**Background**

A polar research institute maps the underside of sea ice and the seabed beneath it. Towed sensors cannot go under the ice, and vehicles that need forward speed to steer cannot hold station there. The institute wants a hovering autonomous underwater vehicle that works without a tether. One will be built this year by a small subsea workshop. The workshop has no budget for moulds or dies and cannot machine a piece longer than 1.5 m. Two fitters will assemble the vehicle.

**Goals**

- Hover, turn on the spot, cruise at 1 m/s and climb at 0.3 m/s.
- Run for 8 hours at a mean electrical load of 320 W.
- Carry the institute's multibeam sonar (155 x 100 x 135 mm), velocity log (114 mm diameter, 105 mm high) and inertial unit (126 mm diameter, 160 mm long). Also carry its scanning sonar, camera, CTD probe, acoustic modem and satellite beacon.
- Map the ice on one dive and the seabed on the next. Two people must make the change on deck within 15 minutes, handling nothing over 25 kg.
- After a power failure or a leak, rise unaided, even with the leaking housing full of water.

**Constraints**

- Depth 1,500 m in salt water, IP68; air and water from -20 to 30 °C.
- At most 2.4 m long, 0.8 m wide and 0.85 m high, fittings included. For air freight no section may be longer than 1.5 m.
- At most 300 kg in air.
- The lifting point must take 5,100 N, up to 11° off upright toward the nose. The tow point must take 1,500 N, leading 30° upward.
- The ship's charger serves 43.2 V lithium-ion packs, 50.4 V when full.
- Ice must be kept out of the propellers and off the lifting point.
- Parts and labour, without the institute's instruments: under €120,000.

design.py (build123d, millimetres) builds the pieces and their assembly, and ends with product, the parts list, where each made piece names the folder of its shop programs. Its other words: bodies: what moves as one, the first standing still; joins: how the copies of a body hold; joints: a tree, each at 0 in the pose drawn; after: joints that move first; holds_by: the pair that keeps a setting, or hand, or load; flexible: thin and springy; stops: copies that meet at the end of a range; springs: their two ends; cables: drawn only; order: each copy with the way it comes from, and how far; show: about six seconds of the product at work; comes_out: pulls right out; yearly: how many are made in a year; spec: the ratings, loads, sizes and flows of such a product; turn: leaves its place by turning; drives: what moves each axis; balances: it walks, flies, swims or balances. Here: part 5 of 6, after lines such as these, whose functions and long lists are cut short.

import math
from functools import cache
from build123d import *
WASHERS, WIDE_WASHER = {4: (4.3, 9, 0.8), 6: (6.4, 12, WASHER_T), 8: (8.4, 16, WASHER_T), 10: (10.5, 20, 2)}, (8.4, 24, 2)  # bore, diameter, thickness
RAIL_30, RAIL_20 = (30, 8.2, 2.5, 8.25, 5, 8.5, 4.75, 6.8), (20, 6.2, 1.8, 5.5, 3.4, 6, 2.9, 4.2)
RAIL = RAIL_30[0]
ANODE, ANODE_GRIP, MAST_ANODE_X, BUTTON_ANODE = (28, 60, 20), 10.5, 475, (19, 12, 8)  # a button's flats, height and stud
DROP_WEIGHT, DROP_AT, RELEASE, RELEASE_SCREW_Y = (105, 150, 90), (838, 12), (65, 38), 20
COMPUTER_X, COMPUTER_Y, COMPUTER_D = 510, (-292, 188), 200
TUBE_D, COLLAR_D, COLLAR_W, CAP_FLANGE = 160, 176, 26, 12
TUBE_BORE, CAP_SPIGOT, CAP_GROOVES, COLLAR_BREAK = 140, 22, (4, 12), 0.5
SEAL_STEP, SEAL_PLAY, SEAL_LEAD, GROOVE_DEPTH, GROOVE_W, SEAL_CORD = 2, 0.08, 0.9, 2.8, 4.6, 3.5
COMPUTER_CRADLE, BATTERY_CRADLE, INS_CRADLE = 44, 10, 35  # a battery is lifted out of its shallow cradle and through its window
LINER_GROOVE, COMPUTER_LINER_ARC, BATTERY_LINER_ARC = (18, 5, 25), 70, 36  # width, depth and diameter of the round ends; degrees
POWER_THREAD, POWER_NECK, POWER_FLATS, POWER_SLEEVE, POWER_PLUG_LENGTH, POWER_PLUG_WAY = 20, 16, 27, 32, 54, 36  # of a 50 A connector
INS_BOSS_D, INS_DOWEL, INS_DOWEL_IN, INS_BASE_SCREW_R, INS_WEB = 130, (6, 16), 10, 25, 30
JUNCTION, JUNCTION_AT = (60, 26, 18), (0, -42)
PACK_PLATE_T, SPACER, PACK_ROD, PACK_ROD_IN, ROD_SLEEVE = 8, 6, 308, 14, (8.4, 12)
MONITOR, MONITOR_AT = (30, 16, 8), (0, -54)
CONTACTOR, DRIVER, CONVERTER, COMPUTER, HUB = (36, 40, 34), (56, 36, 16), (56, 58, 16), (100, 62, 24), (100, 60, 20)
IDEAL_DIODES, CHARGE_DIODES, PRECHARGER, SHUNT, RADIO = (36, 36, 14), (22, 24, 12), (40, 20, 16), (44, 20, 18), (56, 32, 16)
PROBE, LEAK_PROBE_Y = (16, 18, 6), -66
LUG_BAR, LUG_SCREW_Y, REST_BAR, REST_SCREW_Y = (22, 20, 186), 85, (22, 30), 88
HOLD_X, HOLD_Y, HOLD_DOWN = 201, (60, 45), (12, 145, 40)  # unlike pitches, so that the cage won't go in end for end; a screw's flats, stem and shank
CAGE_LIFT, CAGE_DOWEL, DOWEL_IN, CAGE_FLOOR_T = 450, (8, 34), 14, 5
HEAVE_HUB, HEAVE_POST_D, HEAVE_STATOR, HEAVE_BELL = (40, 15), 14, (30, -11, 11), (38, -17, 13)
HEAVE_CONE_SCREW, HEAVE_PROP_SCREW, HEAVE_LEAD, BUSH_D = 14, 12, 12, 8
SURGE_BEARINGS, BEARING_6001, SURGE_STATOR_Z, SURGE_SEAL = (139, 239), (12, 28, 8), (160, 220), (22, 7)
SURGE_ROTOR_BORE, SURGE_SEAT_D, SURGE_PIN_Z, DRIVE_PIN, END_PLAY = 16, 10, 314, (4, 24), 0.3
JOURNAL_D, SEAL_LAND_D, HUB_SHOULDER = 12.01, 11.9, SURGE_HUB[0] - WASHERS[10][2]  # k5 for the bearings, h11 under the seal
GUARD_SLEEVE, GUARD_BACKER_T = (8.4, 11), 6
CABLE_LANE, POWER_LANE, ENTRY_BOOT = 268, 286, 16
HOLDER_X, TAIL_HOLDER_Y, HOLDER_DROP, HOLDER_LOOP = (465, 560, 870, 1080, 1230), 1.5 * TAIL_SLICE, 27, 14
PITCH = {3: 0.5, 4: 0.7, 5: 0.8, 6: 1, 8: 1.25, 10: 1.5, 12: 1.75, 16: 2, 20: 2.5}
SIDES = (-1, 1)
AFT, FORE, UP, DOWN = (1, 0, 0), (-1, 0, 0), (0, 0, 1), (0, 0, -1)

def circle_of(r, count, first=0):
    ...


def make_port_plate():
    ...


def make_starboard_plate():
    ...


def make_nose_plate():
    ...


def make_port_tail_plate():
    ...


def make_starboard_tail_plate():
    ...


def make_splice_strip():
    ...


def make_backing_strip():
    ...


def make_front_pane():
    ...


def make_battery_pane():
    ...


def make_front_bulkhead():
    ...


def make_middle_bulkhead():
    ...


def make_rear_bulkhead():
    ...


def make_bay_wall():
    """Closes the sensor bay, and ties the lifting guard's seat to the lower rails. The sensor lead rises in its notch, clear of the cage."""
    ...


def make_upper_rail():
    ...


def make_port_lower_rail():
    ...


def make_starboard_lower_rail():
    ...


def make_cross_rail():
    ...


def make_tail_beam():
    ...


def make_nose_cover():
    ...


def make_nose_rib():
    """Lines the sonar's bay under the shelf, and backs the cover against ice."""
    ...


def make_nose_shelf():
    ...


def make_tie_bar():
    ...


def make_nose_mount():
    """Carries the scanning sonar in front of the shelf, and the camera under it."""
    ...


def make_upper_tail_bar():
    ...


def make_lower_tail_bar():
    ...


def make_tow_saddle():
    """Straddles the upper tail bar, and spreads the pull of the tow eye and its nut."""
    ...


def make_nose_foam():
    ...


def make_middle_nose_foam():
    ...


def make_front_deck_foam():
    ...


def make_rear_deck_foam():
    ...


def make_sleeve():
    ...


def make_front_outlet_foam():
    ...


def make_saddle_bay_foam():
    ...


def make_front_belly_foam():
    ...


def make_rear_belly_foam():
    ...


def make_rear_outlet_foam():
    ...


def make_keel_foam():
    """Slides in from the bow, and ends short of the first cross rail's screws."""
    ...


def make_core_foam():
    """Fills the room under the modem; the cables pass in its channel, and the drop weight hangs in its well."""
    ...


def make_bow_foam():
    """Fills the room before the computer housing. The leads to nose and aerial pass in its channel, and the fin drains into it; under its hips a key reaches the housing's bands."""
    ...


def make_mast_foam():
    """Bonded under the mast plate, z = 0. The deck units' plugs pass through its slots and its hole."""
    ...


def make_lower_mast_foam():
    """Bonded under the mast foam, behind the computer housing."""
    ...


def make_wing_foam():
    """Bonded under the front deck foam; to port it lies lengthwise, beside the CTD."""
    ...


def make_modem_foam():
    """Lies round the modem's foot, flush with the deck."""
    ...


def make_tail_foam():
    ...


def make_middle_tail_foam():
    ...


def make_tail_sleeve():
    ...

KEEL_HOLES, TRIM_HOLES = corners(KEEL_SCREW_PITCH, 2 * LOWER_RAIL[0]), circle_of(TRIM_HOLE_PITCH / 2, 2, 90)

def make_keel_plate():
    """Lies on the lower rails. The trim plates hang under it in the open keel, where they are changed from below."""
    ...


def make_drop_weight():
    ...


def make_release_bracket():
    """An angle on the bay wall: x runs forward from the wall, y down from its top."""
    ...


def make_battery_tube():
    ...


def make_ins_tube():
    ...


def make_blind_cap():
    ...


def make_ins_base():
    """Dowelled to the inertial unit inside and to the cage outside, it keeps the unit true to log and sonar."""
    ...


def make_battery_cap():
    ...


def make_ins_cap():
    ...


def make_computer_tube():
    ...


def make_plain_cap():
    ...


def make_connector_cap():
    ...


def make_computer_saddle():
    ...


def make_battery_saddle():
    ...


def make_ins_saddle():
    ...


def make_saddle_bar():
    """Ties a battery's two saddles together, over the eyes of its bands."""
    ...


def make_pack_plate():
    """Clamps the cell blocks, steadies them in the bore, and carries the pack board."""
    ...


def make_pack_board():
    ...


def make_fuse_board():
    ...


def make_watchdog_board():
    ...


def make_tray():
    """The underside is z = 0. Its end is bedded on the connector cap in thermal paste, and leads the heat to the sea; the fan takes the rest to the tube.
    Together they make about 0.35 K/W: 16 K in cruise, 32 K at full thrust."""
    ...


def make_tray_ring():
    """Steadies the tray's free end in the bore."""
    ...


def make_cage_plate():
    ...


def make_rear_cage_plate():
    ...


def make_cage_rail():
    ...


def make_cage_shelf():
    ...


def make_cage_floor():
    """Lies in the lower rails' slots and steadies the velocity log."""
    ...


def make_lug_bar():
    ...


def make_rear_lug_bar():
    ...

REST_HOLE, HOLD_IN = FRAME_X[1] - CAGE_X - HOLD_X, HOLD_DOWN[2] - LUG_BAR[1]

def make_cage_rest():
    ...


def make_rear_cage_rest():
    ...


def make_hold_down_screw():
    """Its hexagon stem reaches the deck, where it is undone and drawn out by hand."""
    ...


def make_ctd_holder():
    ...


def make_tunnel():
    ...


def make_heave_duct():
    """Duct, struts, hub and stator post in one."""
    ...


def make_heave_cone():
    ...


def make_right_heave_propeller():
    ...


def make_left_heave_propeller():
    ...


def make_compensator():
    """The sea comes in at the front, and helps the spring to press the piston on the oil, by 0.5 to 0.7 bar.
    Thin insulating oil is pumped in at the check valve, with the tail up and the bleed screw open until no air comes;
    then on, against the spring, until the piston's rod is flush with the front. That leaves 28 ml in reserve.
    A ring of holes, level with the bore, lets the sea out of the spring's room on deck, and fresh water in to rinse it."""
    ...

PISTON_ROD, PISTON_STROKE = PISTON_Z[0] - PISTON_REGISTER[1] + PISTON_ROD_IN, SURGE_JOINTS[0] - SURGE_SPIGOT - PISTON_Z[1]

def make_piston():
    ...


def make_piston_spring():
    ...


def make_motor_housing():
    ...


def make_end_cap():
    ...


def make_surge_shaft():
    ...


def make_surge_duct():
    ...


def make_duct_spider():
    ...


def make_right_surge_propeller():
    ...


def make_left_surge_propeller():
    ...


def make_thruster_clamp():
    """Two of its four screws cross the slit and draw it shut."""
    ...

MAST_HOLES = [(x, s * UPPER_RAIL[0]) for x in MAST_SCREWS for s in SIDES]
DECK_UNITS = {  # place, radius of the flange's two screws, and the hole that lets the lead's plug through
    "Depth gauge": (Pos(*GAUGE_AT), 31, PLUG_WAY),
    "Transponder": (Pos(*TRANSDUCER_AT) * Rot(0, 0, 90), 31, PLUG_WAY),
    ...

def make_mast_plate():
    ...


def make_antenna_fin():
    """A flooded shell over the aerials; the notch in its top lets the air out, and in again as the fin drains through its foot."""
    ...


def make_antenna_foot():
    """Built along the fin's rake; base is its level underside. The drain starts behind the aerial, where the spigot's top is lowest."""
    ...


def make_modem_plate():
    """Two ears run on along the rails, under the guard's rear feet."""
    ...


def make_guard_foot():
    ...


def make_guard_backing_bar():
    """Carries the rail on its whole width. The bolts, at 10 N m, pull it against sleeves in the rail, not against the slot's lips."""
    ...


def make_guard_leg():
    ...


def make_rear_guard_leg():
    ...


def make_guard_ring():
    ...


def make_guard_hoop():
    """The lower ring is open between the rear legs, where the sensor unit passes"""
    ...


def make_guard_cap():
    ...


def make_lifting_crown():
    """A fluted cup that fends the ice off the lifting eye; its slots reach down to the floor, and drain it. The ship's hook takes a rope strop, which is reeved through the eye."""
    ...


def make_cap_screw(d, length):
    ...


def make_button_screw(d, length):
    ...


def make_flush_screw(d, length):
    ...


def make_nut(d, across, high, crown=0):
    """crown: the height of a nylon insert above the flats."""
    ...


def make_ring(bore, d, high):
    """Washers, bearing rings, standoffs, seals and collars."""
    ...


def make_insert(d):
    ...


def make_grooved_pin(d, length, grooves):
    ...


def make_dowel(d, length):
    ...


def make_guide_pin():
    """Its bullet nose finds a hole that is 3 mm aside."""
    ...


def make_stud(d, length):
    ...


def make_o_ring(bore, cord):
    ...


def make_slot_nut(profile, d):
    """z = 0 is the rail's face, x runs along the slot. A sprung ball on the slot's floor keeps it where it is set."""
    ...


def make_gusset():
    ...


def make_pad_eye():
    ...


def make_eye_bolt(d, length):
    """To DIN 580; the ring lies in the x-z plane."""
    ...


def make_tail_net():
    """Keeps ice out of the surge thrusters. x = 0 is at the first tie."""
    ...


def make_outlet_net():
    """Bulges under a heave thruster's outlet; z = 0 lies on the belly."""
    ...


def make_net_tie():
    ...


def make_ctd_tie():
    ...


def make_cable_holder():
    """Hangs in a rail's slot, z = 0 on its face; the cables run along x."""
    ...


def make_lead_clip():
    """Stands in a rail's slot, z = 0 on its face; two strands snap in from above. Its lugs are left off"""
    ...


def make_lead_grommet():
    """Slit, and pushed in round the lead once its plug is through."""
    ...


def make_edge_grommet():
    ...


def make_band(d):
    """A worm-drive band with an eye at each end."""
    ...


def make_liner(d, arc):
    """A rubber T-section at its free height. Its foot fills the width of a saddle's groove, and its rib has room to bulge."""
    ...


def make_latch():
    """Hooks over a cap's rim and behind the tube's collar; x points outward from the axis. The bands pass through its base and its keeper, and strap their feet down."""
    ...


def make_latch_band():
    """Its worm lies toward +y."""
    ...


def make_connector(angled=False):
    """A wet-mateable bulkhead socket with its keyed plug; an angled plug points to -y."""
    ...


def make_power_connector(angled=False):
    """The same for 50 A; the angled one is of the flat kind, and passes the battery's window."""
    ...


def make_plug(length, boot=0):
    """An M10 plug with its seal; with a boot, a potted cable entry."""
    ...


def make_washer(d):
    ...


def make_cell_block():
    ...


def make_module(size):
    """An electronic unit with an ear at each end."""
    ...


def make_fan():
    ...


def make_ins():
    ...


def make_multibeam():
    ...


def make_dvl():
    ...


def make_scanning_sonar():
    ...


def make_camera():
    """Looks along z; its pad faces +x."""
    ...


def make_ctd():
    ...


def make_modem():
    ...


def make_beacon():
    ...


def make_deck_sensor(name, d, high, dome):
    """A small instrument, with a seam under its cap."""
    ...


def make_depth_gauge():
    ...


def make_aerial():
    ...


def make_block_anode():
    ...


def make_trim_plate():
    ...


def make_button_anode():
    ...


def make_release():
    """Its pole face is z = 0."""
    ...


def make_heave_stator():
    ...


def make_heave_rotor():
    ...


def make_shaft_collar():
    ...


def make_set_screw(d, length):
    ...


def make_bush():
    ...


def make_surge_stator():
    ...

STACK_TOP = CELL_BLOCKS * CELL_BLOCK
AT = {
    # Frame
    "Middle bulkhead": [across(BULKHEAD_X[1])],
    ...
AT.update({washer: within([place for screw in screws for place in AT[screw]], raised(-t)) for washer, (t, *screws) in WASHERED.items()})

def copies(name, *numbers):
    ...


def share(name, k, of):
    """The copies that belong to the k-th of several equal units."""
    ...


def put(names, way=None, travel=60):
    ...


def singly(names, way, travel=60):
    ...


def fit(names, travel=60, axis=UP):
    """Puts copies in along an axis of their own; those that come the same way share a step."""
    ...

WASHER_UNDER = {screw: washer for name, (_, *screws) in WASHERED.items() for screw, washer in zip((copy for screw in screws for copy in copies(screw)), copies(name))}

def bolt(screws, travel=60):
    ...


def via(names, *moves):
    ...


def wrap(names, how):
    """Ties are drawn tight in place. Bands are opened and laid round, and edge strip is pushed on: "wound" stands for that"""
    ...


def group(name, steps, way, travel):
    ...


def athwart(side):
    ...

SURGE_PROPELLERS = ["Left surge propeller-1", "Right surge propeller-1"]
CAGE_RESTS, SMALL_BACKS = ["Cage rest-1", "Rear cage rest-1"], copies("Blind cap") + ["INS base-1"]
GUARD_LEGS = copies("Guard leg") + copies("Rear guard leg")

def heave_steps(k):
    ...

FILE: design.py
def surge_steps(k):
    def own(name):
        return share(name, k, 2)
    inner, outer, rings, screws = own("Bearing inner ring"), own("Bearing outer ring"), own("Thruster O-ring"), own("Body screw")
    shaft = put(own("Surge shaft")) + put(own("Surge rotor"), AFT, 210) + put([inner[0], outer[0]], FORE) + put([inner[1], outer[1]], AFT, 130)
    return (put(own("Motor housing")) + put(own("Surge stator"), AFT, 120) + fit(own("Cable entry") + own("Oil plug") + own("Thruster anode")) + group(f"surge rotor {k + 1}", shaft, AFT, 140)
            + group(f"end cap {k + 1}", put(own("End cap")) + put(rings[1:], FORE, 20) + put(own("Shaft seal"), AFT) + fit(own("Bleed screw")), AFT, 130) + fit(screws[3:]) + put(rings[:1], FORE, 20)
            + group(f"compensator {k + 1}", put(own("Compensator")) + put(own("Piston spring"), AFT, 130) + group(f"piston {k + 1}", put(own("Piston")) + put(own("Piston O-ring"), AFT, 20) + put(own("Piston rod"), FORE, 20), AFT, 130), FORE, 40)
            + fit(screws[:3]) + put(own("Duct spider"), AFT, 100) + fit(own("Spider screw"))
            + fit(own("Thrust washer"), 90) + fit(own("Drive pin"), 30) + put([SURGE_PROPELLERS[k]], AFT, 100) + fit(own("Propeller washer")) + fit(own("Propeller nut"))
            + put(own("Surge duct"), AFT, 110) + fit(own("Duct screw")) + put(own("Thruster clamp"), FORE, 80))


def housing_steps(k, tube, cap, fittings, insides):
    """A battery or the INS housing: its insides stand on the rear cap."""
    rings, bands, latches = share("Small O-ring", k, 3), share("Latch band", k, 3), share("Latch", k, 3)
    fittings = fit(fittings + copies("Housing anode", k + 3)) + fit(share("Cap module screw", k, 3), 20)
    return (put([SMALL_BACKS[k]]) + put(rings[2:], FORE, 30) + insides + put([tube], FORE, 380)
            + group(f"cap {k + 1}", put([cap]) + put(rings[:2], AFT, 30) + fittings, FORE, 60) + fit(latches, 30, AFT) + wrap(bands, "threaded"))


def battery_steps(k):
    def own(name):
        return share(name, k, 2)
    insides = (fit(own("Pack rod")) + singly(own("Rod sleeve") + own("Cell block") + own("Pack plate"), FORE, 300) + bolt(own("Pack nut")) + fit(own("Pack spacer")) + fit(own("Pack board")) + fit(own("Pack screw")))
    return housing_steps(k, f"Battery tube-{k + 1}", f"Battery cap-{k + 1}", own("Battery connector") + own("Relief valve") + own("Battery monitor"), insides)


def computer_steps():
    rings, screws = copies("Large O-ring"), copies("Tray screw with thread lock")
    units = [f"{name}-1" for name in ("Contactor", "Ideal diode unit", "Charge diode unit", "Precharger", "Shunt regulator", "Fan", "Network hub", "DC converter", "Main computer")] + copies("Motor driver")
    ring = put(["Tray ring-1"]) + fit(["Leak probe-1", "Radio-1"]) + fit(copies("Probe screw"), 20)
    tray = (put(["Tray-1"]) + wrap(["Edge grommet-1"], "wound") + fit(units) + fit(copies("Module screw") + copies("Fan screw"), 25) + fit(copies("Standoff")) + fit(["Fuse board-1", "Watchdog board-1"]) + fit(copies("Board screw"))
            + group("tray ring", ring, athwart(-1), 30) + fit(copies("Tray ring screw")))
    return (put(["Connector cap-1"]) + put(rings[:2], athwart(-1), 30) + fit(copies("Connector") + copies("Power connector") + ["Coaxial connector-1", "Vent plug-1"] + copies("Housing anode", 1, 2))
            + put(copies("Tray bracket"), athwart(-1)) + fit(screws[1::2]) + group("tray", tray, athwart(-1), 40) + fit(screws[::2])
            + put(["Computer tube-1"], athwart(-1), 480) + group("plain cap", put(["Plain cap-1"]) + put(rings[2:], athwart(1), 30), athwart(-1), 50) + fit(copies("Cap screw"))
            + put(copies("Computer band"), UP, 200))


def cage_steps():
    rails, nuts, gussets, screws = copies("Cage rail"), copies("Cage slot nut"), copies("Gusset"), copies("Gusset screw")
    ins = housing_steps(2, "INS tube-1", "INS cap-1", copies("Angled connector") + ["Vent plug-2", "Sensor junction-1"], fit(copies("INS dowel"), 20) + fit(["Inertial unit-1"]) + fit(copies("INS screw")))
    lower = put(["Cage floor-1"]) + put(rails[:1], athwart(-1)) + put(rails[1:2], athwart(1)) + put(nuts[:4], AFT, 380) + put(gussets[:4], UP) + fit(screws[:8:2])
    upper = [step for k in range(2) for step in group(f"top rail {k + 1}", put([rails[4 + k]]) + put(share("Cage slot nut", 4 + k, 8), AFT, 380)
                                                      + put(share("Gusset", 4 + k, 6), DOWN) + fit(share("Gusset screw", 4 + k, 6)[::2]), UP, 60)]
    return (put(["Cage shelf-1"]) + put(["Multibeam sonar-1", "Velocity log-1"], DOWN) + fit(copies("Sonar screw")) + put(copies("INS saddle") + rails[2:4], UP) + fit(copies("INS saddle screw"))
            + put(nuts[4:8] + nuts[12:], AFT, 380) + fit(copies("Shelf screw")) + put(gussets[4:8], UP) + fit(screws[8:16:2]) + group("INS housing", ins, UP, 120) + put(copies("Tube band")[4:], UP, 190) + fit(copies("Band screw")[8:])
            + group("lower tier", lower, DOWN, 100) + group("front cage plate", put(["Cage plate-1"]) + put(["Lug bar-1"], FORE) + fit(copies("Lug screw", 1, 2)), FORE, 60)
            + group("rear cage plate", put(["Rear cage plate-1"]) + put(["Rear lug bar-1"], AFT) + fit(copies("Lug screw", 3, 4)), AFT, 60) + upper + fit(copies("Cage screw") + copies("INS base screw"))
            + [step for k, screw in enumerate(screws[1::2]) for step in via([screw], (-SIDES[k % 2] * 30, 0, 0), (0, SIDES[k // 2 % 2] * 40, 0))])


def frame_steps():
    steps = put(["Middle bulkhead-1"]) + put(copies("Upper rail") + ["Port lower rail-1", "Starboard lower rail-1"], AFT, 560)
    steps += put(copies("Deck slot nut") + copies("Mast slot nut") + copies("Ballast slot nut")[:len(KEEL_HOLES)] + copies("Anode slot nut", 5, 6), FORE, 950)
    for k, side in enumerate(SIDES):
        steps += put(share("Cross rail", k, 2), athwart(side))
        steps += put([f"{name}-{k + 1}" for name in ("Front outlet foam", "Front belly foam", "Rear belly foam", "Rear outlet foam")] + share("Saddle bay foam", k, 2) + copies("Anode slot nut", k + 1), athwart(side), 210)
        steps += via(share("Cross rail screw", k, 2), (0, -side * 60, 0), (0, 0, -60))
    steps += put(["Keel foam-1"], FORE, 200) + singly(copies("Core foam"), AFT, 600)
    release = put(["Release bracket-1"], FORE) + fit(copies("Bracket screw")) + bolt(copies("Bracket nut")) + put(["Release magnet-1"], DOWN) + fit(copies("Release screw"))
    for k, (wall, more, way, travel) in enumerate((("Bay wall-1", release, AFT, 570), ("Rear bulkhead-1", [], AFT, 40))):
        rest = put([wall]) + put([CAGE_RESTS[k]], UP) + bolt(share("Rest screw", k, 2)) + fit([f"Cage dowel-{k + 1}"])
        steps += group(("bay wall", "rear bulkhead")[k], rest + more, way, travel)
    steps += via(["Keel plate-1"], (0, 0, 5), (0, -450, 0)) + bolt(copies("Keel plate screw"))
    steps += singly(copies("Bow foam"), FORE, 170)
    for k, side in enumerate(SIDES):
        steps += via(copies("Cable holder")[k * len(HOLDER_X):(k + 1) * len(HOLDER_X)], (0, 0, -10), (0, side * 220, 0))
    return (steps + put(["Front bulkhead-1"], FORE) + bolt(copies("Rail screw")) + fit(copies("Bay wall screw"))
            + [step for k, side in enumerate(SIDES) for step in via(share("Computer saddle", k, 2) + share("Battery saddle", k, 2), (0, 0, 5), (0, side * 220, 0))]
            + fit(copies("Saddle screw")) + put(copies("Computer liner") + copies("Battery liner"), UP) + fit(copies("Anode", 1, 2), 40) + bolt(copies("Anode screw", 1, 2)) + put(copies("Lead clip"), UP))


def body_steps():
    steps = put(copies("CTD holder"), FORE) + bolt(copies("CTD screw")) + put(["CTD probe-1"], UP, 260) + wrap(copies("CTD tie"), "tied")
    steps += group("computer housing", computer_steps(), athwart(1), 600) + fit(copies("Band screw")[:4], 25)
    for k in range(2):
        steps += group(f"front deck {k + 1}", put(share("Front deck foam", k, 2)) + put(share("Wing foam", k, 2), DOWN), UP, 240)
    steps += put(copies("Rear deck foam"), UP, 110) + fit(copies("Sleeve"), 170) + fit(["Port plate-1", "Starboard plate-1"]) + bolt(copies("Plate screw")) + bolt(copies("Deck bolt"), 190)
    for k in range(4):
        steps += group(f"heave thruster {k + 1}", heave_steps(k), UP, 280)
        steps += group(f"tunnel {k + 1}", put(share("Tunnel", k, 4)) + fit(share("Tunnel insert", k, 4)), UP, 160)
    steps += bolt(copies("Thruster screw")) + fit(copies("Splice strip"))
    return steps + put(copies("Backing strip", 1, 2), FORE) + put(copies("Backing strip", 3, 4), AFT) + fit(copies("Inner splice screw"))


def loading_steps():
    """Each battery goes in through its window."""
    steps = []
    for k, side in enumerate(SIDES):
        steps += [{"group": f"battery {k + 1}", "steps": battery_steps(k)}] + via([f"@battery {k + 1}"], (-1.5, 0, BATTERY_CRADLE + 1.5), (0, side * 330, 0)) + wrap(share("Tube band", k, 3), "wound")
        steps += via(share("Band screw", k + 2, 6), (0, -side * 70, 0), (0, 0, -140))
    return steps + fit(copies("Saddle bar")) + fit(copies("Bar screw"))


def guard_steps():
    nuts = copies("Guard nut")
    guard = (put(["Guard cap-1"]) + put(GUARD_LEGS, DOWN, 20) + put(["Guard ring-1"], UP, 110) + put(["Guard hoop-1"], DOWN, 110) + put(copies("Guard foot"), DOWN, 20)
             + fit(["Lifting crown-1"], 80) + fit(copies("Crown screw"), 80) + fit(["Lifting eye-1"], 90) + fit(["Lifting eye nut-1"], 25))
    return (group("modem", put(["Modem plate-1"]) + put(["Lead grommet-1"], UP) + put(["Modem foam-1"], UP) + fit(["Acoustic modem-1"]) + fit(copies("Modem screw")), UP, 60) + fit(copies("Modem plate screw") + copies("Mast screw with thread lock")[len(MAST_HOLES):])
            + group("lifting guard", guard, UP, 310) + fit(copies("Guard bolt"), 70)
            + [step for names in (copies("Guard sleeve"), copies("Guard backing bar"), [WASHER_UNDER[nut] for nut in nuts], nuts)
               for k, side in enumerate(SIDES) for step in via(names[k::2], (0, 0, -55), (0, side * 220, 0))])


def mast_steps():
    fin = put(["Antenna foot-1"]) + fit(copies("Foot insert") + copies("Fin insert")) + fit(["Aerial-1"]) + fit(["Antenna fin-1"], 240) + fit(copies("Fin screw"))
    mast = (put(["Mast plate-1"]) + group("antenna", fin, UP, 30) + fit(copies("Foot screw")) + fit(["Beacon-1"]) + fit(["Beacon nut-1"]) + singly(["Mast foam-1", "Lower mast foam-1"], DOWN))
    return (group("mast", mast, UP, 240) + fit(copies("Mast screw with thread lock")[:len(MAST_HOLES)]) + fit(copies("Anode", 5, 6)) + bolt(copies("Mast anode screw"))
            + fit([f"{name}-1" for name in DECK_UNITS]) + fit(copies("Flange screw")))


def nose_steps():
    sensors = put(["Nose mount-1"]) + put(["Scanning sonar-1", "Camera-1"], athwart(-1)) + fit(copies("Nose sensor screw"))
    return (put(["Nose shelf-1"]) + put(copies("Nose rib"), DOWN) + fit(copies("Rib screw")) + group("nose sensors", sensors, FORE, 110) + fit(copies("Mount screw")) + fit(["Nose plate-1"])
            + singly(copies("Nose foam") + ["Middle nose foam-1"], UP, 120)
            + put(copies("Tie bar") + ["Nose cover-1"], athwart(1), 620) + fit(["Nose plate-2"]) + bolt(copies("Nose screw")))


def tail_steps():
    steps = put(["Port tail plate-1"]) + put(copies("Tail beam"), athwart(1)) + put(copies("Beam slot nut") + copies("Ballast slot nut")[len(KEEL_HOLES):] + copies("Anode slot nut", 3, 4), athwart(1), 600) + fit(["Starboard tail plate-1"]) + bolt(copies("Beam screw"))
    steps += fit(copies("Anode", 3, 4)) + bolt(copies("Anode screw", 3, 4))
    steps += put(copies("Cable holder")[2 * len(HOLDER_X):], DOWN)
    for k in range(2):
        steps += group(f"surge thruster {k + 1}", surge_steps(k), UP, 320)
    return (steps + bolt(copies("Clamp screw"), 100) + singly(copies("Tail foam") + copies("Middle tail foam"), UP, 240) + fit(copies("Tail sleeve"), 240) + bolt(copies("Foam screw"), 240)
            + fit(["Upper tail bar-1", "Lower tail bar-1"]) + bolt(copies("Tail bar screw")) + fit(copies("Bar anode"), 20) + fit(["Tow saddle-1"]) + fit(["Tow eye-1"], 90) + fit(["Tow eye nut-1"], 25) + fit(["Tail net-1"]) + wrap(copies("Net tie"), "tied"))


ORDER = (frame_steps() + mast_steps() + guard_steps() + body_steps() + group("nose", nose_steps(), FORE, 80) + group("tail", tail_steps(), AFT, 80) + fit(copies("Outer splice screw"))
         + loading_steps() + group("sensor unit", cage_steps(), UP, CAGE_LIFT) + fit(copies("Hold-down screw"), 200)
         + fit(copies("Front pane") + copies("Battery pane") + copies("Pad eye")) + put(copies("Outlet net"), DOWN) + bolt(copies("Pane screw")) + fit(copies("Pad eye screw") + copies("Net screw")) + put(["Drop weight-1"], DOWN, 120)
         + singly(copies("Trim plate"), DOWN) + bolt(copies("Trim plate screw") + copies("Tail trim screw")))


if __name__ == "__main__":
    assembly = Compound(children=[
        *[place * make_middle_bulkhead() for place in AT["Middle bulkhead"]],  # Middle bulkhead
        *[place * make_front_bulkhead() for place in AT["Front bulkhead"]],  # Front bulkhead
        *[place * make_rear_bulkhead() for place in AT["Rear bulkhead"]],  # Rear bulkhead
        *[place * make_bay_wall() for place in AT["Bay wall"]],  # Bay wall
        *[place * make_upper_rail() for place in AT["Upper rail"]],  # Upper rail
        *[place * make_port_lower_rail() for place in AT["Port lower rail"]],  # Port lower rail
        *[place * make_starboard_lower_rail() for place in AT["Starboard lower rail"]],  # Starboard lower rail
        *[place * make_cross_rail() for place in AT["Cross rail"]],  # Cross rail
        *[place * make_cap_screw(8, 40) for place in AT["Cross rail screw"]],  # Cross rail screw
        *[place * make_cap_screw(8, 40) for place in AT["Rail screw"]],  # Rail screw
        *[place * make_cap_screw(8, 40) for place in AT["Bay wall screw"]],  # Bay wall screw
        *[place * make_port_plate() for place in AT["Port plate"]],  # Port plate
        *[place * make_starboard_plate() for place in AT["Starboard plate"]],  # Starboard plate
        *[place * make_cap_screw(8, 40) for place in AT["Plate screw"]],  # Plate screw
        *[place * make_splice_strip() for place in AT["Splice strip"]],  # Splice strip
        *[place * make_backing_strip() for place in AT["Backing strip"]],  # Backing strip
        *[place * make_flush_screw(5, 40) for place in AT["Inner splice screw"]],  # Inner splice screw
        *[place * make_flush_screw(5, 40) for place in AT["Outer splice screw"]],  # Outer splice screw
        *[place * make_front_pane() for place in AT["Front pane"]],  # Front pane
        *[place * make_battery_pane() for place in AT["Battery pane"]],  # Battery pane
        *[place * make_button_screw(4, 16) for place in AT["Pane screw"]],  # Pane screw
        *[place * make_pad_eye() for place in AT["Pad eye"]],  # Pad eye
        *[place * make_button_screw(5, 20) for place in AT["Pad eye screw"]],  # Pad eye screw
        *[place * make_outlet_net() for place in AT["Outlet net"]],  # Outlet net
        *[place * make_button_screw(5, 16) for place in AT["Net screw"]],  # Net screw
        *[place * make_keel_plate() for place in AT["Keel plate"]],  # Keel plate
        *[place * make_cap_screw(8, 16) for place in AT["Keel plate screw"]],  # Keel plate screw
        *[place * make_trim_plate() for place in AT["Trim plate"]],  # Trim plate
        *[place * make_cap_screw(8, 25) for place in AT["Trim plate screw"]],  # Trim plate screw
        *[place * make_cap_screw(8, 16) for place in AT["Tail trim screw"]],  # Tail trim screw
        *[place * make_slot_nut(RAIL_30, 8) for place in AT["Ballast slot nut"]],  # Ballast slot nut
        *[place * make_block_anode() for place in AT["Anode"]],  # Anode
        *[place * make_cap_screw(8, 20) for place in AT["Anode screw"]],  # Anode screw
        *[place * make_cap_screw(8, 25) for place in AT["Mast anode screw"]],  # Mast anode screw
        *[place * make_slot_nut(RAIL_30, 8) for place in AT["Anode slot nut"]],  # Anode slot nut
        *[place * make_release_bracket() for place in AT["Release bracket"]],  # Release bracket
        *[place * make_cap_screw(8, 55) for place in AT["Bracket screw"]],  # Bracket screw
        *[place * make_nut(8, 13, 6.8, 2.4) for place in AT["Bracket nut"]],  # Bracket nut
        *[place * make_release() for place in AT["Release magnet"]],  # Release magnet
        *[place * make_cap_screw(6, 20) for place in AT["Release screw"]],  # Release screw
        *[place * make_drop_weight() for place in AT["Drop weight"]],  # Drop weight
        *[place * make_cable_holder() for place in AT["Cable holder"]],  # Cable holder
        *[place * make_front_deck_foam() for place in AT["Front deck foam"]],  # Front deck foam
        *[place * make_rear_deck_foam() for place in AT["Rear deck foam"]],  # Rear deck foam
        *[place * make_sleeve() for place in AT["Sleeve"]],  # Sleeve
        *[place * make_cap_screw(8, 180) for place in AT["Deck bolt"]],  # Deck bolt
        *[place * make_slot_nut(RAIL_30, 8) for place in AT["Deck slot nut"]],  # Deck slot nut
        *[place * make_front_outlet_foam() for place in AT["Front outlet foam"]],  # Front outlet foam
        *[place * make_saddle_bay_foam() for place in AT["Saddle bay foam"]],  # Saddle bay foam
        *[place * make_front_belly_foam() for place in AT["Front belly foam"]],  # Front belly foam
        *[place * make_rear_belly_foam() for place in AT["Rear belly foam"]],  # Rear belly foam
        *[place * make_rear_outlet_foam() for place in AT["Rear outlet foam"]],  # Rear outlet foam
        *[place * make_keel_foam() for place in AT["Keel foam"]],  # Keel foam
        *[place * make_core_foam() for place in AT["Core foam"]],  # Core foam
        *[place * make_bow_foam() for place in AT["Bow foam"]],  # Bow foam
        *[place * make_modem_foam() for place in AT["Modem foam"]],  # Modem foam
        *[place * make_mast_foam() for place in AT["Mast foam"]],  # Mast foam
        *[place * make_lower_mast_foam() for place in AT["Lower mast foam"]],  # Lower mast foam
        *[place * make_wing_foam() for place in AT["Wing foam"]],  # Wing foam
        *[place * make_nose_plate() for place in AT["Nose plate"]],  # Nose plate
        *[place * make_cap_screw(8, 40) for place in AT["Nose screw"]],  # Nose screw
        *[place * make_nose_shelf() for place in AT["Nose shelf"]],  # Nose shelf
        *[place * make_nose_rib() for place in AT["Nose rib"]],  # Nose rib
        *[place * make_cap_screw(5, 30) for place in AT["Rib screw"]],  # Rib screw
        *[place * make_tie_bar() for place in AT["Tie bar"]],  # Tie bar

        *[place * make_nose_cover() for place in AT["Nose cover"]],  # Nose cover
        *[place * make_nose_foam() for place in AT["Nose foam"]],  # Nose foam
        *[place * make_middle_nose_foam() for place in AT["Middle nose foam"]],  # Middle nose foam
        *[place * make_nose_mount() for place in AT["Nose mount"]],  # Nose mount
        *[place * make_cap_screw(5, 16) for place in AT["Mount screw"]],  # Mount screw
        *[place * make_scanning_sonar() for place in AT["Scanning sonar"]],  # Scanning sonar
        *[place * make_camera() for place in AT["Camera"]],  # Camera
        *[place * make_cap_screw(5, 16) for place in AT["Nose sensor screw"]],  # Nose sensor screw
        *[place * make_port_tail_plate() for place in AT["Port tail plate"]],  # Port tail plate
        *[place * make_starboard_tail_plate() for place in AT["Starboard tail plate"]],  # Starboard tail plate
        *[place * make_tail_beam() for place in AT["Tail beam"]],  # Tail beam
        *[place * make_cap_screw(8, 40) for place in AT["Beam screw"]],  # Beam screw
        *[place * make_slot_nut(RAIL_30, 8) for place in AT["Beam slot nut"]],  # Beam slot nut
        *[place * make_tail_foam() for place in AT["Tail foam"]],  # Tail foam
        *[place * make_middle_tail_foam() for place in AT["Middle tail foam"]],  # Middle tail foam
        *[place * make_tail_sleeve() for place in AT["Tail sleeve"]],  # Tail sleeve
        *[place * make_cap_screw(8, 60) for place in AT["Foam screw"]],  # Foam screw
        *[place * make_upper_tail_bar() for place in AT["Upper tail bar"]],  # Upper tail bar
        *[place * make_lower_tail_bar() for place in AT["Lower tail bar"]],  # Lower tail bar
        *[place * make_cap_screw(6, 35) for place in AT["Tail bar screw"]],  # Tail bar screw
        *[place * make_button_anode() for place in AT["Bar anode"]],  # Bar anode
        *[place * make_tow_saddle() for place in AT["Tow saddle"]],  # Tow saddle
        *[place * make_eye_bolt(10, 75) for place in AT["Tow eye"]],  # Tow eye
        *[place * make_nut(10, 16, 8.4, 3) for place in AT["Tow eye nut"]],  # Tow eye nut
        *[place * make_tail_net() for place in AT["Tail net"]],  # Tail net
        *[place * make_net_tie() for place in AT["Net tie"]],  # Net tie
        *[place * make_tunnel() for place in AT["Tunnel"]],  # Tunnel
        *[place * make_cap_screw(6, 35) for place in AT["Thruster screw"]],  # Thruster screw
        *[place * make_heave_duct() for place in AT["Heave duct"]],  # Heave duct
        *[place * make_insert(6) for place in AT["Duct insert"]],  # Duct insert
        *[place * make_insert(6) for place in AT["Tunnel insert"]],  # Tunnel insert
        *[place * make_insert(3) for place in AT["Cone insert"]],  # Cone insert
        *[place * make_heave_stator() for place in AT["Heave stator"]],  # Heave stator
        *[place * make_heave_rotor() for place in AT["Heave rotor"]],  # Heave rotor
        *[place * make_bush() for place in AT["Heave bush"]],  # Heave bush
        *[place * make_shaft_collar() for place in AT["Shaft collar"]],  # Shaft collar
        *[place * make_set_screw(4, 3) for place in AT["Collar screw"]],  # Collar screw
        *[place * make_heave_cone() for place in AT["Heave cone"]],  # Heave cone
        *[place * make_cap_screw(3, 12) for place in AT["Cone screw"]],  # Cone screw
        *[place * make_right_heave_propeller() for place in AT["Right heave propeller"]],  # Right heave propeller
        *[place * make_left_heave_propeller() for place in AT["Left heave propeller"]],  # Left heave propeller
        *[place * make_cap_screw(3, 8) for place in AT["Propeller screw"]],  # Propeller screw
        *[place * make_motor_housing() for place in AT["Motor housing"]],  # Motor housing
        *[place * make_compensator() for place in AT["Compensator"]],  # Compensator
        *[place * make_end_cap() for place in AT["End cap"]],  # End cap
        *[place * make_piston() for place in AT["Piston"]],  # Piston
        *[place * make_piston_spring() for place in AT["Piston spring"]],  # Piston spring
        *[place * make_stud(5, PISTON_ROD) for place in AT["Piston rod"]],  # Piston rod
        *[place * make_o_ring(46, 3) for place in AT["Piston O-ring"]],  # Piston O-ring
        *[place * make_o_ring(47, 3) for place in AT["Thruster O-ring"]],  # Thruster O-ring
        *[place * make_flush_screw(4, 12) for place in AT["Body screw"]],  # Body screw
        *[place * make_surge_stator() for place in AT["Surge stator"]],  # Surge stator
        *[place * make_ring(SURGE_ROTOR_BORE, 32, SURGE_STATOR_Z[1] - SURGE_STATOR_Z[0]) for place in AT["Surge rotor"]],  # Surge rotor
        *[place * make_surge_shaft() for place in AT["Surge shaft"]],  # Surge shaft
        *[place * make_ring(12, 17.1, 8) for place in AT["Bearing inner ring"]],  # Bearing inner ring
        *[place * make_ring(17.7, 28, 8) for place in AT["Bearing outer ring"]],  # Bearing outer ring
        *[place * make_ring(SEAL_LAND_D - 0.2, *SURGE_SEAL) for place in AT["Shaft seal"]],  # Shaft seal
        *[place * make_plug(10, ENTRY_BOOT) for place in AT["Cable entry"]],  # Cable entry
        *[place * make_plug(10) for place in AT["Oil plug"]],  # Oil plug
        *[place * make_flush_screw(4, 12) for place in AT["Bleed screw"]],  # Bleed screw
        *[place * make_button_anode() for place in AT["Thruster anode"]],  # Thruster anode
        *[place * make_surge_duct() for place in AT["Surge duct"]],  # Surge duct
        *[place * make_duct_spider() for place in AT["Duct spider"]],  # Duct spider
        *[place * make_cap_screw(4, 12) for place in AT["Spider screw"]],  # Spider screw
        *[place * make_flush_screw(4, 25) for place in AT["Duct screw"]],  # Duct screw
        *[place * make_washer(10) for place in AT["Thrust washer"]],  # Thrust washer
        *[place * make_grooved_pin(*DRIVE_PIN, (8, 16)) for place in AT["Drive pin"]],  # Drive pin
        *[place * make_right_surge_propeller() for place in AT["Right surge propeller"]],  # Right surge propeller
        *[place * make_left_surge_propeller() for place in AT["Left surge propeller"]],  # Left surge propeller
        *[place * make_washer(8) for place in AT["Propeller washer"]],  # Propeller washer
        *[place * make_nut(8, 13, 6.8, 2.4) for place in AT["Propeller nut"]],  # Propeller nut
        *[place * make_thruster_clamp() for place in AT["Thruster clamp"]],  # Thruster clamp
        *[place * make_cap_screw(8, 90) for place in AT["Clamp screw"]],  # Clamp screw
        *[place * make_computer_saddle() for place in AT["Computer saddle"]],  # Computer saddle
        *[place * make_battery_saddle() for place in AT["Battery saddle"]],  # Battery saddle
        *[place * make_liner(COMPUTER_D, COMPUTER_LINER_ARC) for place in AT["Computer liner"]],  # Computer liner
        *[place * make_liner(TUBE_D, BATTERY_LINER_ARC) for place in AT["Battery liner"]],  # Battery liner
        *[place * make_cap_screw(8, 40) for place in AT["Saddle screw"]],  # Saddle screw
        *[place * make_band(COMPUTER_D) for place in AT["Computer band"]],  # Computer band
        *[place * make_band(TUBE_D) for place in AT["Tube band"]],  # Tube band
        *[place * make_cap_screw(5, 20) for place in AT["Band screw"]],  # Band screw
        *[place * make_saddle_bar() for place in AT["Saddle bar"]],  # Saddle bar
        *[place * make_cap_screw(5, 20) for place in AT["Bar screw"]],  # Bar screw
        *[place * make_computer_tube() for place in AT["Computer tube"]],  # Computer tube
        *[place * make_connector_cap() for place in AT["Connector cap"]],  # Connector cap
        *[place * make_plain_cap() for place in AT["Plain cap"]],  # Plain cap
        *[place * make_o_ring(172, SEAL_CORD) for place in AT["Large O-ring"]],  # Large O-ring
        *[place * make_flush_screw(5, 20) for place in AT["Cap screw"]],  # Cap screw
        *[place * make_connector() for place in AT["Connector"]],  # Connector
        *[place * make_power_connector() for place in AT["Power connector"]],  # Power connector
        *[place * make_connector() for place in AT["Coaxial connector"]],  # Coaxial connector
        *[place * make_button_anode() for place in AT["Housing anode"]],  # Housing anode
        *[place * make_plug(12) for place in AT["Vent plug"]],  # Vent plug
        *[place * make_tray() for place in AT["Tray"]],  # Tray
        *[place * make_tray_ring() for place in AT["Tray ring"]],  # Tray ring
        *[place * make_edge_grommet() for place in AT["Edge grommet"]],  # Edge grommet
        *[place * make_gusset() for place in AT["Tray bracket"]],  # Tray bracket
        *[place * make_cap_screw(5, 16) for place in AT["Tray screw with thread lock"]],  # Tray screw with thread lock
        *[place * make_cap_screw(4, 16) for place in AT["Tray ring screw"]],  # Tray ring screw
        *[place * make_ring(3.2, 6, SPACER) for place in AT["Standoff"]],  # Standoff
        *[place * make_fuse_board() for place in AT["Fuse board"]],  # Fuse board
        *[place * make_watchdog_board() for place in AT["Watchdog board"]],  # Watchdog board
        *[place * make_cap_screw(3, 14) for place in AT["Board screw"]],  # Board screw
        *[place * make_module(CONTACTOR) for place in AT["Contactor"]],  # Contactor
        *[place * make_module(IDEAL_DIODES) for place in AT["Ideal diode unit"]],  # Ideal diode unit
        *[place * make_module(CHARGE_DIODES) for place in AT["Charge diode unit"]],  # Charge diode unit
        *[place * make_module(PRECHARGER) for place in AT["Precharger"]],  # Precharger
        *[place * make_module(SHUNT) for place in AT["Shunt regulator"]],  # Shunt regulator
        *[place * make_fan() for place in AT["Fan"]],  # Fan
        *[place * make_cap_screw(3, 20) for place in AT["Fan screw"]],  # Fan screw
        *[place * make_module(RADIO) for place in AT["Radio"]],  # Radio
        *[place * make_module(HUB) for place in AT["Network hub"]],  # Network hub
        *[place * make_module(DRIVER) for place in AT["Motor driver"]],  # Motor driver
        *[place * make_module(CONVERTER) for place in AT["DC converter"]],  # DC converter
        *[place * make_module(COMPUTER) for place in AT["Main computer"]],  # Main computer
        *[place * make_module(PROBE) for place in AT["Leak probe"]],  # Leak probe
        *[place * make_cap_screw(3, 8) for place in AT["Module screw"]],  # Module screw
        *[place * make_cap_screw(3, 8) for place in AT["Cap module screw"]],  # Cap module screw
        *[place * make_cap_screw(3, 12) for place in AT["Probe screw"]],  # Probe screw
        *[place * make_battery_tube() for place in AT["Battery tube"]],  # Battery tube
        *[place * make_battery_cap() for place in AT["Battery cap"]],  # Battery cap
        *[place * make_power_connector(True) for place in AT["Battery connector"]],  # Battery connector
        *[place * make_plug(12) for place in AT["Relief valve"]],  # Relief valve
        *[place * make_module(MONITOR) for place in AT["Battery monitor"]],  # Battery monitor
        *[place * make_blind_cap() for place in AT["Blind cap"]],  # Blind cap
        *[place * make_latch_band() for place in AT["Latch band"]],  # Latch band
        *[place * make_o_ring(136, SEAL_CORD) for place in AT["Small O-ring"]],  # Small O-ring
        *[place * make_latch() for place in AT["Latch"]],  # Latch
        *[place * make_stud(8, PACK_ROD) for place in AT["Pack rod"]],  # Pack rod
        *[place * make_ring(*ROD_SLEEVE, STACK_TOP - 0.5) for place in AT["Rod sleeve"]],  # Rod sleeve
        *[place * make_cell_block() for place in AT["Cell block"]],  # Cell block
        *[place * make_pack_plate() for place in AT["Pack plate"]],  # Pack plate
        *[place * make_nut(8, 13, 6.8, 2.4) for place in AT["Pack nut"]],  # Pack nut
        *[place * make_ring(3.2, 6, SPACER) for place in AT["Pack spacer"]],  # Pack spacer
        *[place * make_cap_screw(3, 14) for place in AT["Pack screw"]],  # Pack screw
        *[place * make_pack_board() for place in AT["Pack board"]],  # Pack board
        *[place * make_cage_rest() for place in AT["Cage rest"]],  # Cage rest
        *[place * make_rear_cage_rest() for place in AT["Rear cage rest"]],  # Rear cage rest
        *[place * make_cap_screw(8, 40) for place in AT["Rest screw"]],  # Rest screw
        *[place * make_guide_pin() for place in AT["Cage dowel"]],  # Cage dowel
        *[place * make_hold_down_screw() for place in AT["Hold-down screw"]],  # Hold-down screw
        *[place * make_cage_plate() for place in AT["Cage plate"]],  # Cage plate
        *[place * make_rear_cage_plate() for place in AT["Rear cage plate"]],  # Rear cage plate
        *[place * make_cage_rail() for place in AT["Cage rail"]],  # Cage rail
        *[place * make_flush_screw(5, 16) for place in AT["Cage screw"]],  # Cage screw
        *[place * make_gusset() for place in AT["Gusset"]],  # Gusset
        *[place * make_cap_screw(5, 10) for place in AT["Gusset screw"]],  # Gusset screw
        *[place * make_slot_nut(RAIL_20, 5) for place in AT["Cage slot nut"]],  # Cage slot nut
        *[place * make_cage_shelf() for place in AT["Cage shelf"]],  # Cage shelf
        *[place * make_cap_screw(5, 10) for place in AT["Shelf screw"]],  # Shelf screw
        *[place * make_cage_floor() for place in AT["Cage floor"]],  # Cage floor
        *[place * make_lug_bar() for place in AT["Lug bar"]],  # Lug bar
        *[place * make_rear_lug_bar() for place in AT["Rear lug bar"]],  # Rear lug bar
        *[place * make_flush_screw(5, 16) for place in AT["Lug screw"]],  # Lug screw
        *[place * make_multibeam() for place in AT["Multibeam sonar"]],  # Multibeam sonar
        *[place * make_dvl() for place in AT["Velocity log"]],  # Velocity log
        *[place * make_flush_screw(5, 16) for place in AT["Sonar screw"]],  # Sonar screw
        *[place * make_ins_saddle() for place in AT["INS saddle"]],  # INS saddle
        *[place * make_cap_screw(5, 16) for place in AT["INS saddle screw"]],  # INS saddle screw
        *[place * make_ins_tube() for place in AT["INS tube"]],  # INS tube
        *[place * make_ins_cap() for place in AT["INS cap"]],  # INS cap
        *[place * make_ins_base() for place in AT["INS base"]],  # INS base
        *[place * make_dowel(*INS_DOWEL) for place in AT["INS dowel"]],  # INS dowel
        *[place * make_flush_screw(5, 16) for place in AT["INS base screw"]],  # INS base screw
        *[place * make_module(JUNCTION) for place in AT["Sensor junction"]],  # Sensor junction
        *[place * make_ins() for place in AT["Inertial unit"]],  # Inertial unit
        *[place * make_cap_screw(5, 16) for place in AT["INS screw"]],  # INS screw
        *[place * make_connector(True) for place in AT["Angled connector"]],  # Angled connector
        *[place * make_mast_plate() for place in AT["Mast plate"]],  # Mast plate
        *[place * make_cap_screw(8, 14) for place in AT["Mast screw with thread lock"]],  # Mast screw with thread lock
        *[place * make_slot_nut(RAIL_30, 8) for place in AT["Mast slot nut"]],  # Mast slot nut
        *[place * make_antenna_foot() for place in AT["Antenna foot"]],  # Antenna foot
        *[place * make_insert(6) for place in AT["Foot insert"]],  # Foot insert
        *[place * make_insert(4) for place in AT["Fin insert"]],  # Fin insert
        *[place * make_antenna_fin() for place in AT["Antenna fin"]],  # Antenna fin
        *[place * make_aerial() for place in AT["Aerial"]],  # Aerial
        *[place * make_button_screw(4, 12) for place in AT["Fin screw"]],  # Fin screw
        *[place * make_cap_screw(6, 16) for place in AT["Foot screw"]],  # Foot screw
        *[place * make_beacon() for place in AT["Beacon"]],  # Beacon
        *[place * make_nut(20, 30, 10) for place in AT["Beacon nut"]],  # Beacon nut
        *[place * make_depth_gauge() for place in AT["Depth gauge"]],  # Depth gauge
        *[place * make_deck_sensor("Transponder", 52, 62, 24) for place in AT["Transponder"]],  # Transponder
        *[place * make_deck_sensor("Stop switch", 30, 50, 4) for place in AT["Stop switch"]],  # Stop switch
        *[place * make_deck_sensor("Main switch", 30, 28, 4) for place in AT["Main switch"]],  # Main switch
        *[place * make_deck_sensor("Deck socket", POWER_SLEEVE, 36, 3) for place in AT["Deck socket"]],  # Deck socket
        *[place * make_cap_screw(4, 10) for place in AT["Flange screw"]],  # Flange screw
        *[place * make_modem_plate() for place in AT["Modem plate"]],  # Modem plate
        *[place * make_lead_grommet() for place in AT["Lead grommet"]],  # Lead grommet
        *[place * make_lead_clip() for place in AT["Lead clip"]],  # Lead clip
        *[place * make_cap_screw(8, 30) for place in AT["Modem plate screw"]],  # Modem plate screw
        *[place * make_modem() for place in AT["Acoustic modem"]],  # Acoustic modem
        *[place * make_cap_screw(6, 20) for place in AT["Modem screw"]],  # Modem screw
        *[place * make_guard_foot() for place in AT["Guard foot"]],  # Guard foot
        *[place * make_guard_leg() for place in AT["Guard leg"]],  # Guard leg
        *[place * make_rear_guard_leg() for place in AT["Rear guard leg"]],  # Rear guard leg
        *[place * make_guard_ring() for place in AT["Guard ring"]],  # Guard ring
        *[place * make_guard_hoop() for place in AT["Guard hoop"]],  # Guard hoop
        *[place * make_guard_cap() for place in AT["Guard cap"]],  # Guard cap
        *[place * make_cap_screw(8, 65) for place in AT["Guard bolt"]],  # Guard bolt
        *[place * make_ring(*GUARD_SLEEVE, RAIL) for place in AT["Guard sleeve"]],  # Guard sleeve
        *[place * make_guard_backing_bar() for place in AT["Guard backing bar"]],  # Guard backing bar
        *[place * make_nut(8, 13, 6.8, 2.4) for place in AT["Guard nut"]],  # Guard nut
        *[place * make_lifting_crown() for place in AT["Lifting crown"]],  # Lifting crown
        *[place * make_cap_screw(5, 10) for place in AT["Crown screw"]],  # Crown screw
        *[place * make_eye_bolt(20, 30) for place in AT["Lifting eye"]],  # Lifting eye
        *[place * make_nut(20, 30, 18) for place in AT["Lifting eye nut"]],  # Lifting eye nut
        *[place * make_ctd() for place in AT["CTD probe"]],  # CTD probe
        *[place * make_ctd_holder() for place in AT["CTD holder"]],  # CTD holder
        *[place * make_ctd_tie() for place in AT["CTD tie"]],  # CTD tie
        *[place * make_cap_screw(6, 35) for place in AT["CTD screw"]],  # CTD screw
        *[place * make_washer(8) for place in AT["Large washer"]],  # Large washer
        *[place * make_washer(6) for place in AT["Small washer"]],  # Small washer
        *[place * make_washer(4) for place in AT["Pane washer"]],  # Pane washer
        *[place * make_ring(*WIDE_WASHER) for place in AT["Wide washer"]],  # Wide washer
    ])


# ======== Product

WHITE, BLACK, ORANGE, ORANGE_PLASTIC = "#e4e4e8 plastic", "black plastic", "#e2661a paint", "#e2661a plastic"
GREY_ANODISED, DARK_ANODISED, BLACK_ANODISED = "#9aa4ac anodised aluminium", "#5c6670 anodised aluminium", "#26282c anodised aluminium"
ALLOY, STAINLESS = "aluminium 6061-T6", "stainless steel 316"


def made(names, material, finish):
    return {name: {"folder": name.lower().replace(" ", "_").replace("-", "_"), "material": material, "finish": finish} for name in names.split(", ")}


def standard(names, size, material=STAINLESS):
    return {name: {"bought": size, "material": material} for name in names.split(", ")}


def unit(name, material, finish, grams, threads=()):
    return {"bought": name, "material": material, "finish": finish, "grams": grams, **({"threads": list(threads)} if threads else {})}


def thread(d, start, way, length, male=False):
    return {"male": male, "d": d, "pitch": PITCH[d], "from": start, "to": tuple(a + length * b for a, b in zip(start, way))}


def neck(d, length):
    return [thread(d, (0, 0, 0), DOWN, length, True)]


def pairs(a, b, how):
    return [[x, y, how] for x, y in zip(a, b)]


def each(names, times):
    return [name for name in names for _ in range(times)]


def jet(frame, r, inlet, outlet):
    """The sea's way through a thruster's duct, between hub and wall."""
    inward = math.copysign(3, outlet - inlet)
    return {"of": "sea water", "bar": 0.1, "bore": 10, **{mouth: tuple((frame * Pos(r, 0, z)).position) for mouth, z in (("in", inlet + inward), ("out", outlet - inward))}}


def members(steps):
    return [name for step in steps for name in (members(step["steps"]) if "steps" in step else step["put"]) if name[0] != "@"]


HOLD_NAMES, UNSCREWED = ["front hold-down", "rear hold-down"], 16 * 360
SMALL_TUBES, SMALL_FRONT_CAPS = copies("Battery tube") + ["INS tube-1"], copies("Battery cap") + ["INS cap-1"]

product = {
    "name": "Autonomous underwater vehicle",
    "yearly": 1,
    "pieces": {
        **made("Port plate, Starboard plate, Nose plate, Port tail plate, Starboard tail plate, Front bulkhead, Middle bulkhead, Rear bulkhead, Bay wall, Nose shelf, Lower tail bar, CTD holder", "HDPE", WHITE),
        **made("Nose rib", "HDPE", ORANGE_PLASTIC),
        **made("Nose cover", "PC", WHITE),
        **made("Front pane, Battery pane", "PC", "clear"),
        **made("Nose foam, Middle nose foam, Front deck foam, Rear deck foam, Front outlet foam, Saddle bay foam, Front belly foam, Rear belly foam, Rear outlet foam, Keel foam, Core foam, Bow foam, Modem foam", "foam", ORANGE),  # syntactic, 385 kg/m3
        **made("Mast foam, Lower mast foam, Wing foam, Tail foam, Middle tail foam", "foam", ORANGE),  # syntactic, 385 kg/m3
        **made("Upper rail, Port lower rail, Starboard lower rail, Cross rail, Tail beam, Cage rail", "aluminium 6063-T6", "aluminium"),
        **made("Splice strip", STAINLESS, "#b4c6d6 stainless steel"),
        **made("Sleeve, Tail sleeve, Saddle bar, Mast plate, Modem plate, Cage shelf, Lug bar, Rear lug bar, Cage rest, Rear cage rest, Release bracket, Tray, Keel plate, Guard backing bar", ALLOY, "aluminium"),
        **made("Upper tail bar", ALLOY, "#e4e4e8 paint"),
        **made("Cage plate, Rear cage plate, Battery tube, Battery cap, Blind cap, INS tube, INS cap, INS base", ALLOY, DARK_ANODISED),
        **made("Computer tube, Plain cap, Connector cap", ALLOY, GREY_ANODISED),
        **made("Compensator, Motor housing, End cap", ALLOY, BLACK_ANODISED),
        **made("Drop weight", "mild steel S235", "zinc steel"),
        **made("Computer saddle, Battery saddle, INS saddle, Thruster clamp, Surge duct, Duct spider, Cage floor", "acetal (POM)", BLACK),
        **made("Pack plate, Tray ring, Piston", "acetal (POM)", WHITE),
        **made("Nose mount, Tunnel, Heave duct, Heave cone, Right heave propeller, Left heave propeller, Right surge propeller, Left surge propeller", "PA12", BLACK),
        **made("Antenna fin, Antenna foot", "PA12", "#b01c24 paint"),
        **made("Lifting crown", "PA12", ORANGE),
        **made("Backing strip, Tie bar, Guard foot, Guard leg, Rear guard leg, Guard ring, Guard hoop, Guard cap, Tow saddle, Hold-down screw, Surge shaft, Piston spring", STAINLESS, "stainless steel"),
        **made("Fuse board, Watchdog board, Pack board", "FR4", "green plastic"),
        **standard("Plate screw, Cross rail screw, Rail screw, Bay wall screw, Nose screw, Beam screw, Saddle screw, Rest screw", "ISO4762 M8x40"),
        **standard("Mast screw with thread lock", "ISO4762 M8x14"),
        **standard("Anode screw", "ISO4762 M8x20"),
        **standard("Keel plate screw, Tail trim screw", "ISO4762 M8x16"),
        **standard("Trim plate screw, Mast anode screw", "ISO4762 M8x25"),
        **standard("Modem plate screw", "ISO4762 M8x30"),
        **standard("Bracket screw", "ISO4762 M8x55"),
        **standard("Foam screw", "ISO4762 M8x60"),
        **standard("Guard bolt", "ISO4762 M8x65"),
        **standard("Clamp screw", "ISO4762 M8x90"),
        **standard("Deck bolt", "ISO4762 M8x180"),
        **standard("Thruster screw, Tail bar screw, CTD screw", "ISO4762 M6x35"),
        **standard("Modem screw, Release screw", "ISO4762 M6x20"),
        **standard("Foot screw", "ISO4762 M6x16"),
        **standard("Mount screw, Nose sensor screw, INS saddle screw, INS screw, Tray screw with thread lock", "ISO4762 M5x16"),
        **standard("Band screw, Bar screw", "ISO4762 M5x20"),
        **standard("Rib screw", "ISO4762 M5x30"),
        **standard("Gusset screw, Shelf screw, Crown screw", "ISO4762 M5x10"),
        **standard("Flange screw", "ISO4762 M4x10"),
        **standard("Spider screw", "ISO4762 M4x12"),
        **standard("Tray ring screw", "ISO4762 M4x16"),
        **standard("Cone screw, Probe screw", "ISO4762 M3x12"),
        **standard("Pack screw, Board screw", "ISO4762 M3x14"),
        **standard("Propeller screw, Module screw, Cap module screw", "ISO4762 M3x8"),
        **standard("Fan screw", "ISO4762 M3x20"),
        **standard("Inner splice screw, Outer splice screw", "ISO10642 M5x40"),
        **standard("Cap screw", "ISO10642 M5x20"),
        **standard("Cage screw, Lug screw, Sonar screw, INS base screw", "ISO10642 M5x16"),
        **standard("Body screw", "ISO10642 M4x12"),
        **standard("Duct screw", "ISO10642 M4x25"),
        **standard("Pane screw", "ISO7380 M4x16"),
        **standard("Fin screw", "ISO7380 M4x12"),
        **standard("Pad eye screw", "ISO7380 M5x20"),
        **standard("Net screw", "ISO7380 M5x16"),
        **{name: {**made(name, material, finish)[name], "threads": [planned]} for name, material, finish, planned in (
            ("Blind cap", ALLOY, DARK_ANODISED, thread(8, (0, 0, -CAP_SPIGOT), UP, PACK_ROD_IN + 2)), ("Hold-down screw", STAINLESS, "stainless steel", thread(8, (0, 0, -HOLD_DOWN[2]), UP, HOLD_IN + 4, True)),
            *[(name, ALLOY, "aluminium", thread(8, (REST_HOLE, -y, REST_BAR[1] / 2), DOWN, HOLD_IN + 2)) for name, y in zip(("Cage rest", "Rear cage rest"), HOLD_Y)])},
        **standard("Large washer, Propeller washer", "ISO7089 M8"),
        **standard("Thrust washer", "ISO7089 M10"),
        **standard("Small washer", "ISO7089 M6"),
        **standard("Pane washer", "ISO7089 M4"),
        **standard("Propeller nut, Guard nut, Pack nut, Bracket nut", "ISO7040 M8"),
        **standard("Tow eye nut", "ISO7040 M10"),
        **standard("Duct insert, Tunnel insert, Foot insert", "INSERT M6x12"),
        **standard("Fin insert", "INSERT M4x8"),
        **standard("Cone insert", "INSERT M3x6"),
        **standard("Collar screw", "ISO4026 M4x3"),
        **standard("Lifting eye nut", "ISO4032 M20"),
        **standard("Beacon nut", "ISO4035 M20"),
        **standard("Pack rod", f"ROD M8x{PACK_ROD}"),
        **standard("Piston rod", f"ROD M5x{PISTON_ROD}"),
        **standard("INS dowel", "ISO2338 6x16"),
        **standard("Bearing inner ring, Bearing outer ring", "BEARING 6001", "bearing steel 100Cr6"),
        **standard("Large O-ring", "ORING 172x3.5", "rubber NBR"),
        **standard("Small O-ring", "ORING 136x3.5", "rubber NBR"),
        **standard("Thruster O-ring", "ORING 47x3", "rubber NBR"),
        **standard("Piston O-ring", "ORING 46x3", "rubber NBR"),
        **{name: unit("spring-ball T-slot nut M8, slot 8", STAINLESS, "stainless steel", 9, [thread(8, (0, 0, -0.4), DOWN, 7.1)]) for name in ("Ballast slot nut", "Anode slot nut", "Deck slot nut", "Beam slot nut", "Mast slot nut")},
        "Cage slot nut": unit("spring-ball T-slot nut M5, slot 6", STAINLESS, "stainless steel", 3, [thread(5, (0, 0, -0.4), DOWN, 4.6)]),
        "Cage dowel": unit("bullet-nosed locating pin 8 x 34, press-in", STAINLESS, "stainless steel", 11),
        "Drive pin": unit("centre-grooved pin ISO 8742, 4 x 24", STAINLESS, "stainless steel", 2.4),
        "Wide washer": unit("wide washer ISO 7093, 8.4 x 24 x 2", STAINLESS, "stainless steel", 6),
        "Cable holder": unit("quarter-turn cable clip for slot 8, with its tie", "PA6", BLACK, 4),
        "Lead clip": unit("quarter-turn twin snap clip for slot 8, for two 8 mm cables", "PA6", BLACK, 7),
        "Guard sleeve": unit("spacer sleeve 8.4 x 11 x 30, cold drawn", STAINLESS, "stainless steel", 9),
        "Edge grommet": unit("edge grommet strip for 10 mm plate, cut to length", "rubber NBR", "black rubber", 5),
        "Lead grommet": unit("slit grommet for a 22 mm hole in 6 mm plate, bore 14", "rubber NBR", "black rubber", 6),
        "Rod sleeve": unit("insulating tube 12 x 1.8, cut to length", "PVC", "grey plastic", 21),
        **dict.fromkeys(("Pack spacer", "Standoff"), unit("nylon spacer 3.2 x 6 x 6", "PA6", WHITE, 0.15)),
        **dict.fromkeys(("Gusset", "Tray bracket"), unit("corner bracket 28 x 28 for 20 mm profile", ALLOY, "aluminium", 14)),
        "Pad eye": unit("four-hole pad eye 60 x 42", STAINLESS, "stainless steel", 78),
        "Lifting eye": unit("eye bolt DIN 580 M20, working load 1200 kg, 860 kg inclined", STAINLESS, "stainless steel", 450, neck(20, 30)),
        "Tow eye": unit("collar eye bolt M10 x 75", STAINLESS, "stainless steel", 140, neck(10, 75)),
        "Latch": unit("toggle clip (draw latch) with keeper and safety catch, for band mounting, grip 38", STAINLESS, "stainless steel", 55),
        "Latch band": {**unit("worm-drive band clamp 176 x 9", STAINLESS, "stainless steel", 42), "flexible": True},
        "Computer band": unit("worm-drive band clamp with eyes, 200 x 16", STAINLESS, "stainless steel", 70),
        "Tube band": {**unit("worm-drive band clamp with eyes, 160 x 16, rubber-sheathed", STAINLESS, BLACK, 66), "flexible": True},
        **{name: unit("rubber T-section strip 18 x 6 with a 10 mm rib, 50 Shore A, cut to length", "rubber EPDM", "black rubber", grams) for name, grams in (("Computer liner", 11), ("Battery liner", 4.6))},
        "Tail net": unit("guard net, 22 mm mesh, off the roll", "HDPE", ORANGE_PLASTIC, 210),
        "Outlet net": unit("guard net, 22 mm mesh, off the roll", "HDPE", ORANGE_PLASTIC, 32),
        **{name: unit("cable tie 4.8 mm, UV black", "PA6", BLACK, 1.5) for name in ("Net tie", "CTD tie")},
        "Trim plate": unit("lead trim plate 0.55 kg, coated", "lead", "dark grey paint", 550),
        "Release magnet": unit("fail-safe ballast release with permanent magnet, holds 800 N, with its own cell: lets go when its 12 V 0.5 W fail under water, 3000 m", STAINLESS, BLACK, 780, [thread(6, (*p, RELEASE[1]), DOWN, 15) for p in circle_of(RELEASE_SCREW_Y, 2, 90)]),
        **dict.fromkeys(("Housing anode", "Thruster anode", "Bar anode"), unit("zinc button anode 19 x 8 on an M5 stud", "zinc", "zinc", 19, neck(5, BUTTON_ANODE[2]))),
        "Anode": unit("zinc block anode 60 x 28", "zinc", "zinc", 220),
        "Connector": unit("wet-mateable bulkhead connector M12 with keyed plug and face O-ring, 10 A a contact, 700 bar", "titanium grade 2", BLACK, 60, neck(12, 13)),
        "Power connector": unit("wet-mateable bulkhead power connector M20 with keyed plug and face O-ring, two contacts of 50 A and four signal pins, 700 bar", "titanium grade 2", BLACK, 130, neck(POWER_THREAD, POWER_NECK)),
        "Coaxial connector": unit("coaxial bulkhead connector M12 with keyed plug and face O-ring, 50 ohm, 700 bar", "titanium grade 2", BLACK, 60, neck(12, 13)),
        "Angled connector": unit("wet-mateable angled bulkhead connector M12 with keyed plug and face O-ring, 5 A, 700 bar", "titanium grade 2", "#b8902c paint", 55, neck(12, 13)),
        "Battery connector": unit("wet-mateable flat angled bulkhead power connector M20 with keyed plug and face O-ring, two contacts of 50 A and four signal pins, 700 bar", "titanium grade 2", BLACK, 120, neck(POWER_THREAD, POWER_NECK)),
        "Relief valve": unit("pressure relief valve M10 with O-ring, opens outward at 1 bar, bears 200 bar", STAINLESS, "stainless steel", 16, neck(10, 12)),
        "Vent plug": unit("vacuum test and vent plug M10 with O-ring", STAINLESS, "stainless steel", 15, neck(10, 12)),
        "Oil plug": unit("oil fill check valve M10 with O-ring and sealing cap", STAINLESS, "stainless steel", 13, neck(10, 10)),
        "Bleed screw": unit("countersunk sealing screw M4 x 12 with O-ring", STAINLESS, "stainless steel", 1.4, [thread(4, (0, 0, -12), UP, 9.5, True)]),
        "Cable entry": unit("potted cable penetrator M10 with O-ring, 300 bar", STAINLESS, BLACK, 16, neck(10, 10)),
        "Heave stator": unit("flooded brushless outrunner motor 48 V 220 W, 0.45 N m, sensorless, potted stator", "electrical steel M270-35A", "#3a4a40 plastic", 85),
        "Heave rotor": unit("flooded brushless outrunner motor 48 V 220 W, magnet rotor with 316 shaft", STAINLESS, "stainless steel", 115, [thread(3, (s * HEAVE_PROP_SCREW, 0, HEAVE_BELL[1]), UP, 4.5) for s in SIDES]),
        "Heave bush": unit("water-lubricated flanged plain bush 6 x 8 x 9", "acetal (POM)", "#c8b060 plastic", 0.4),
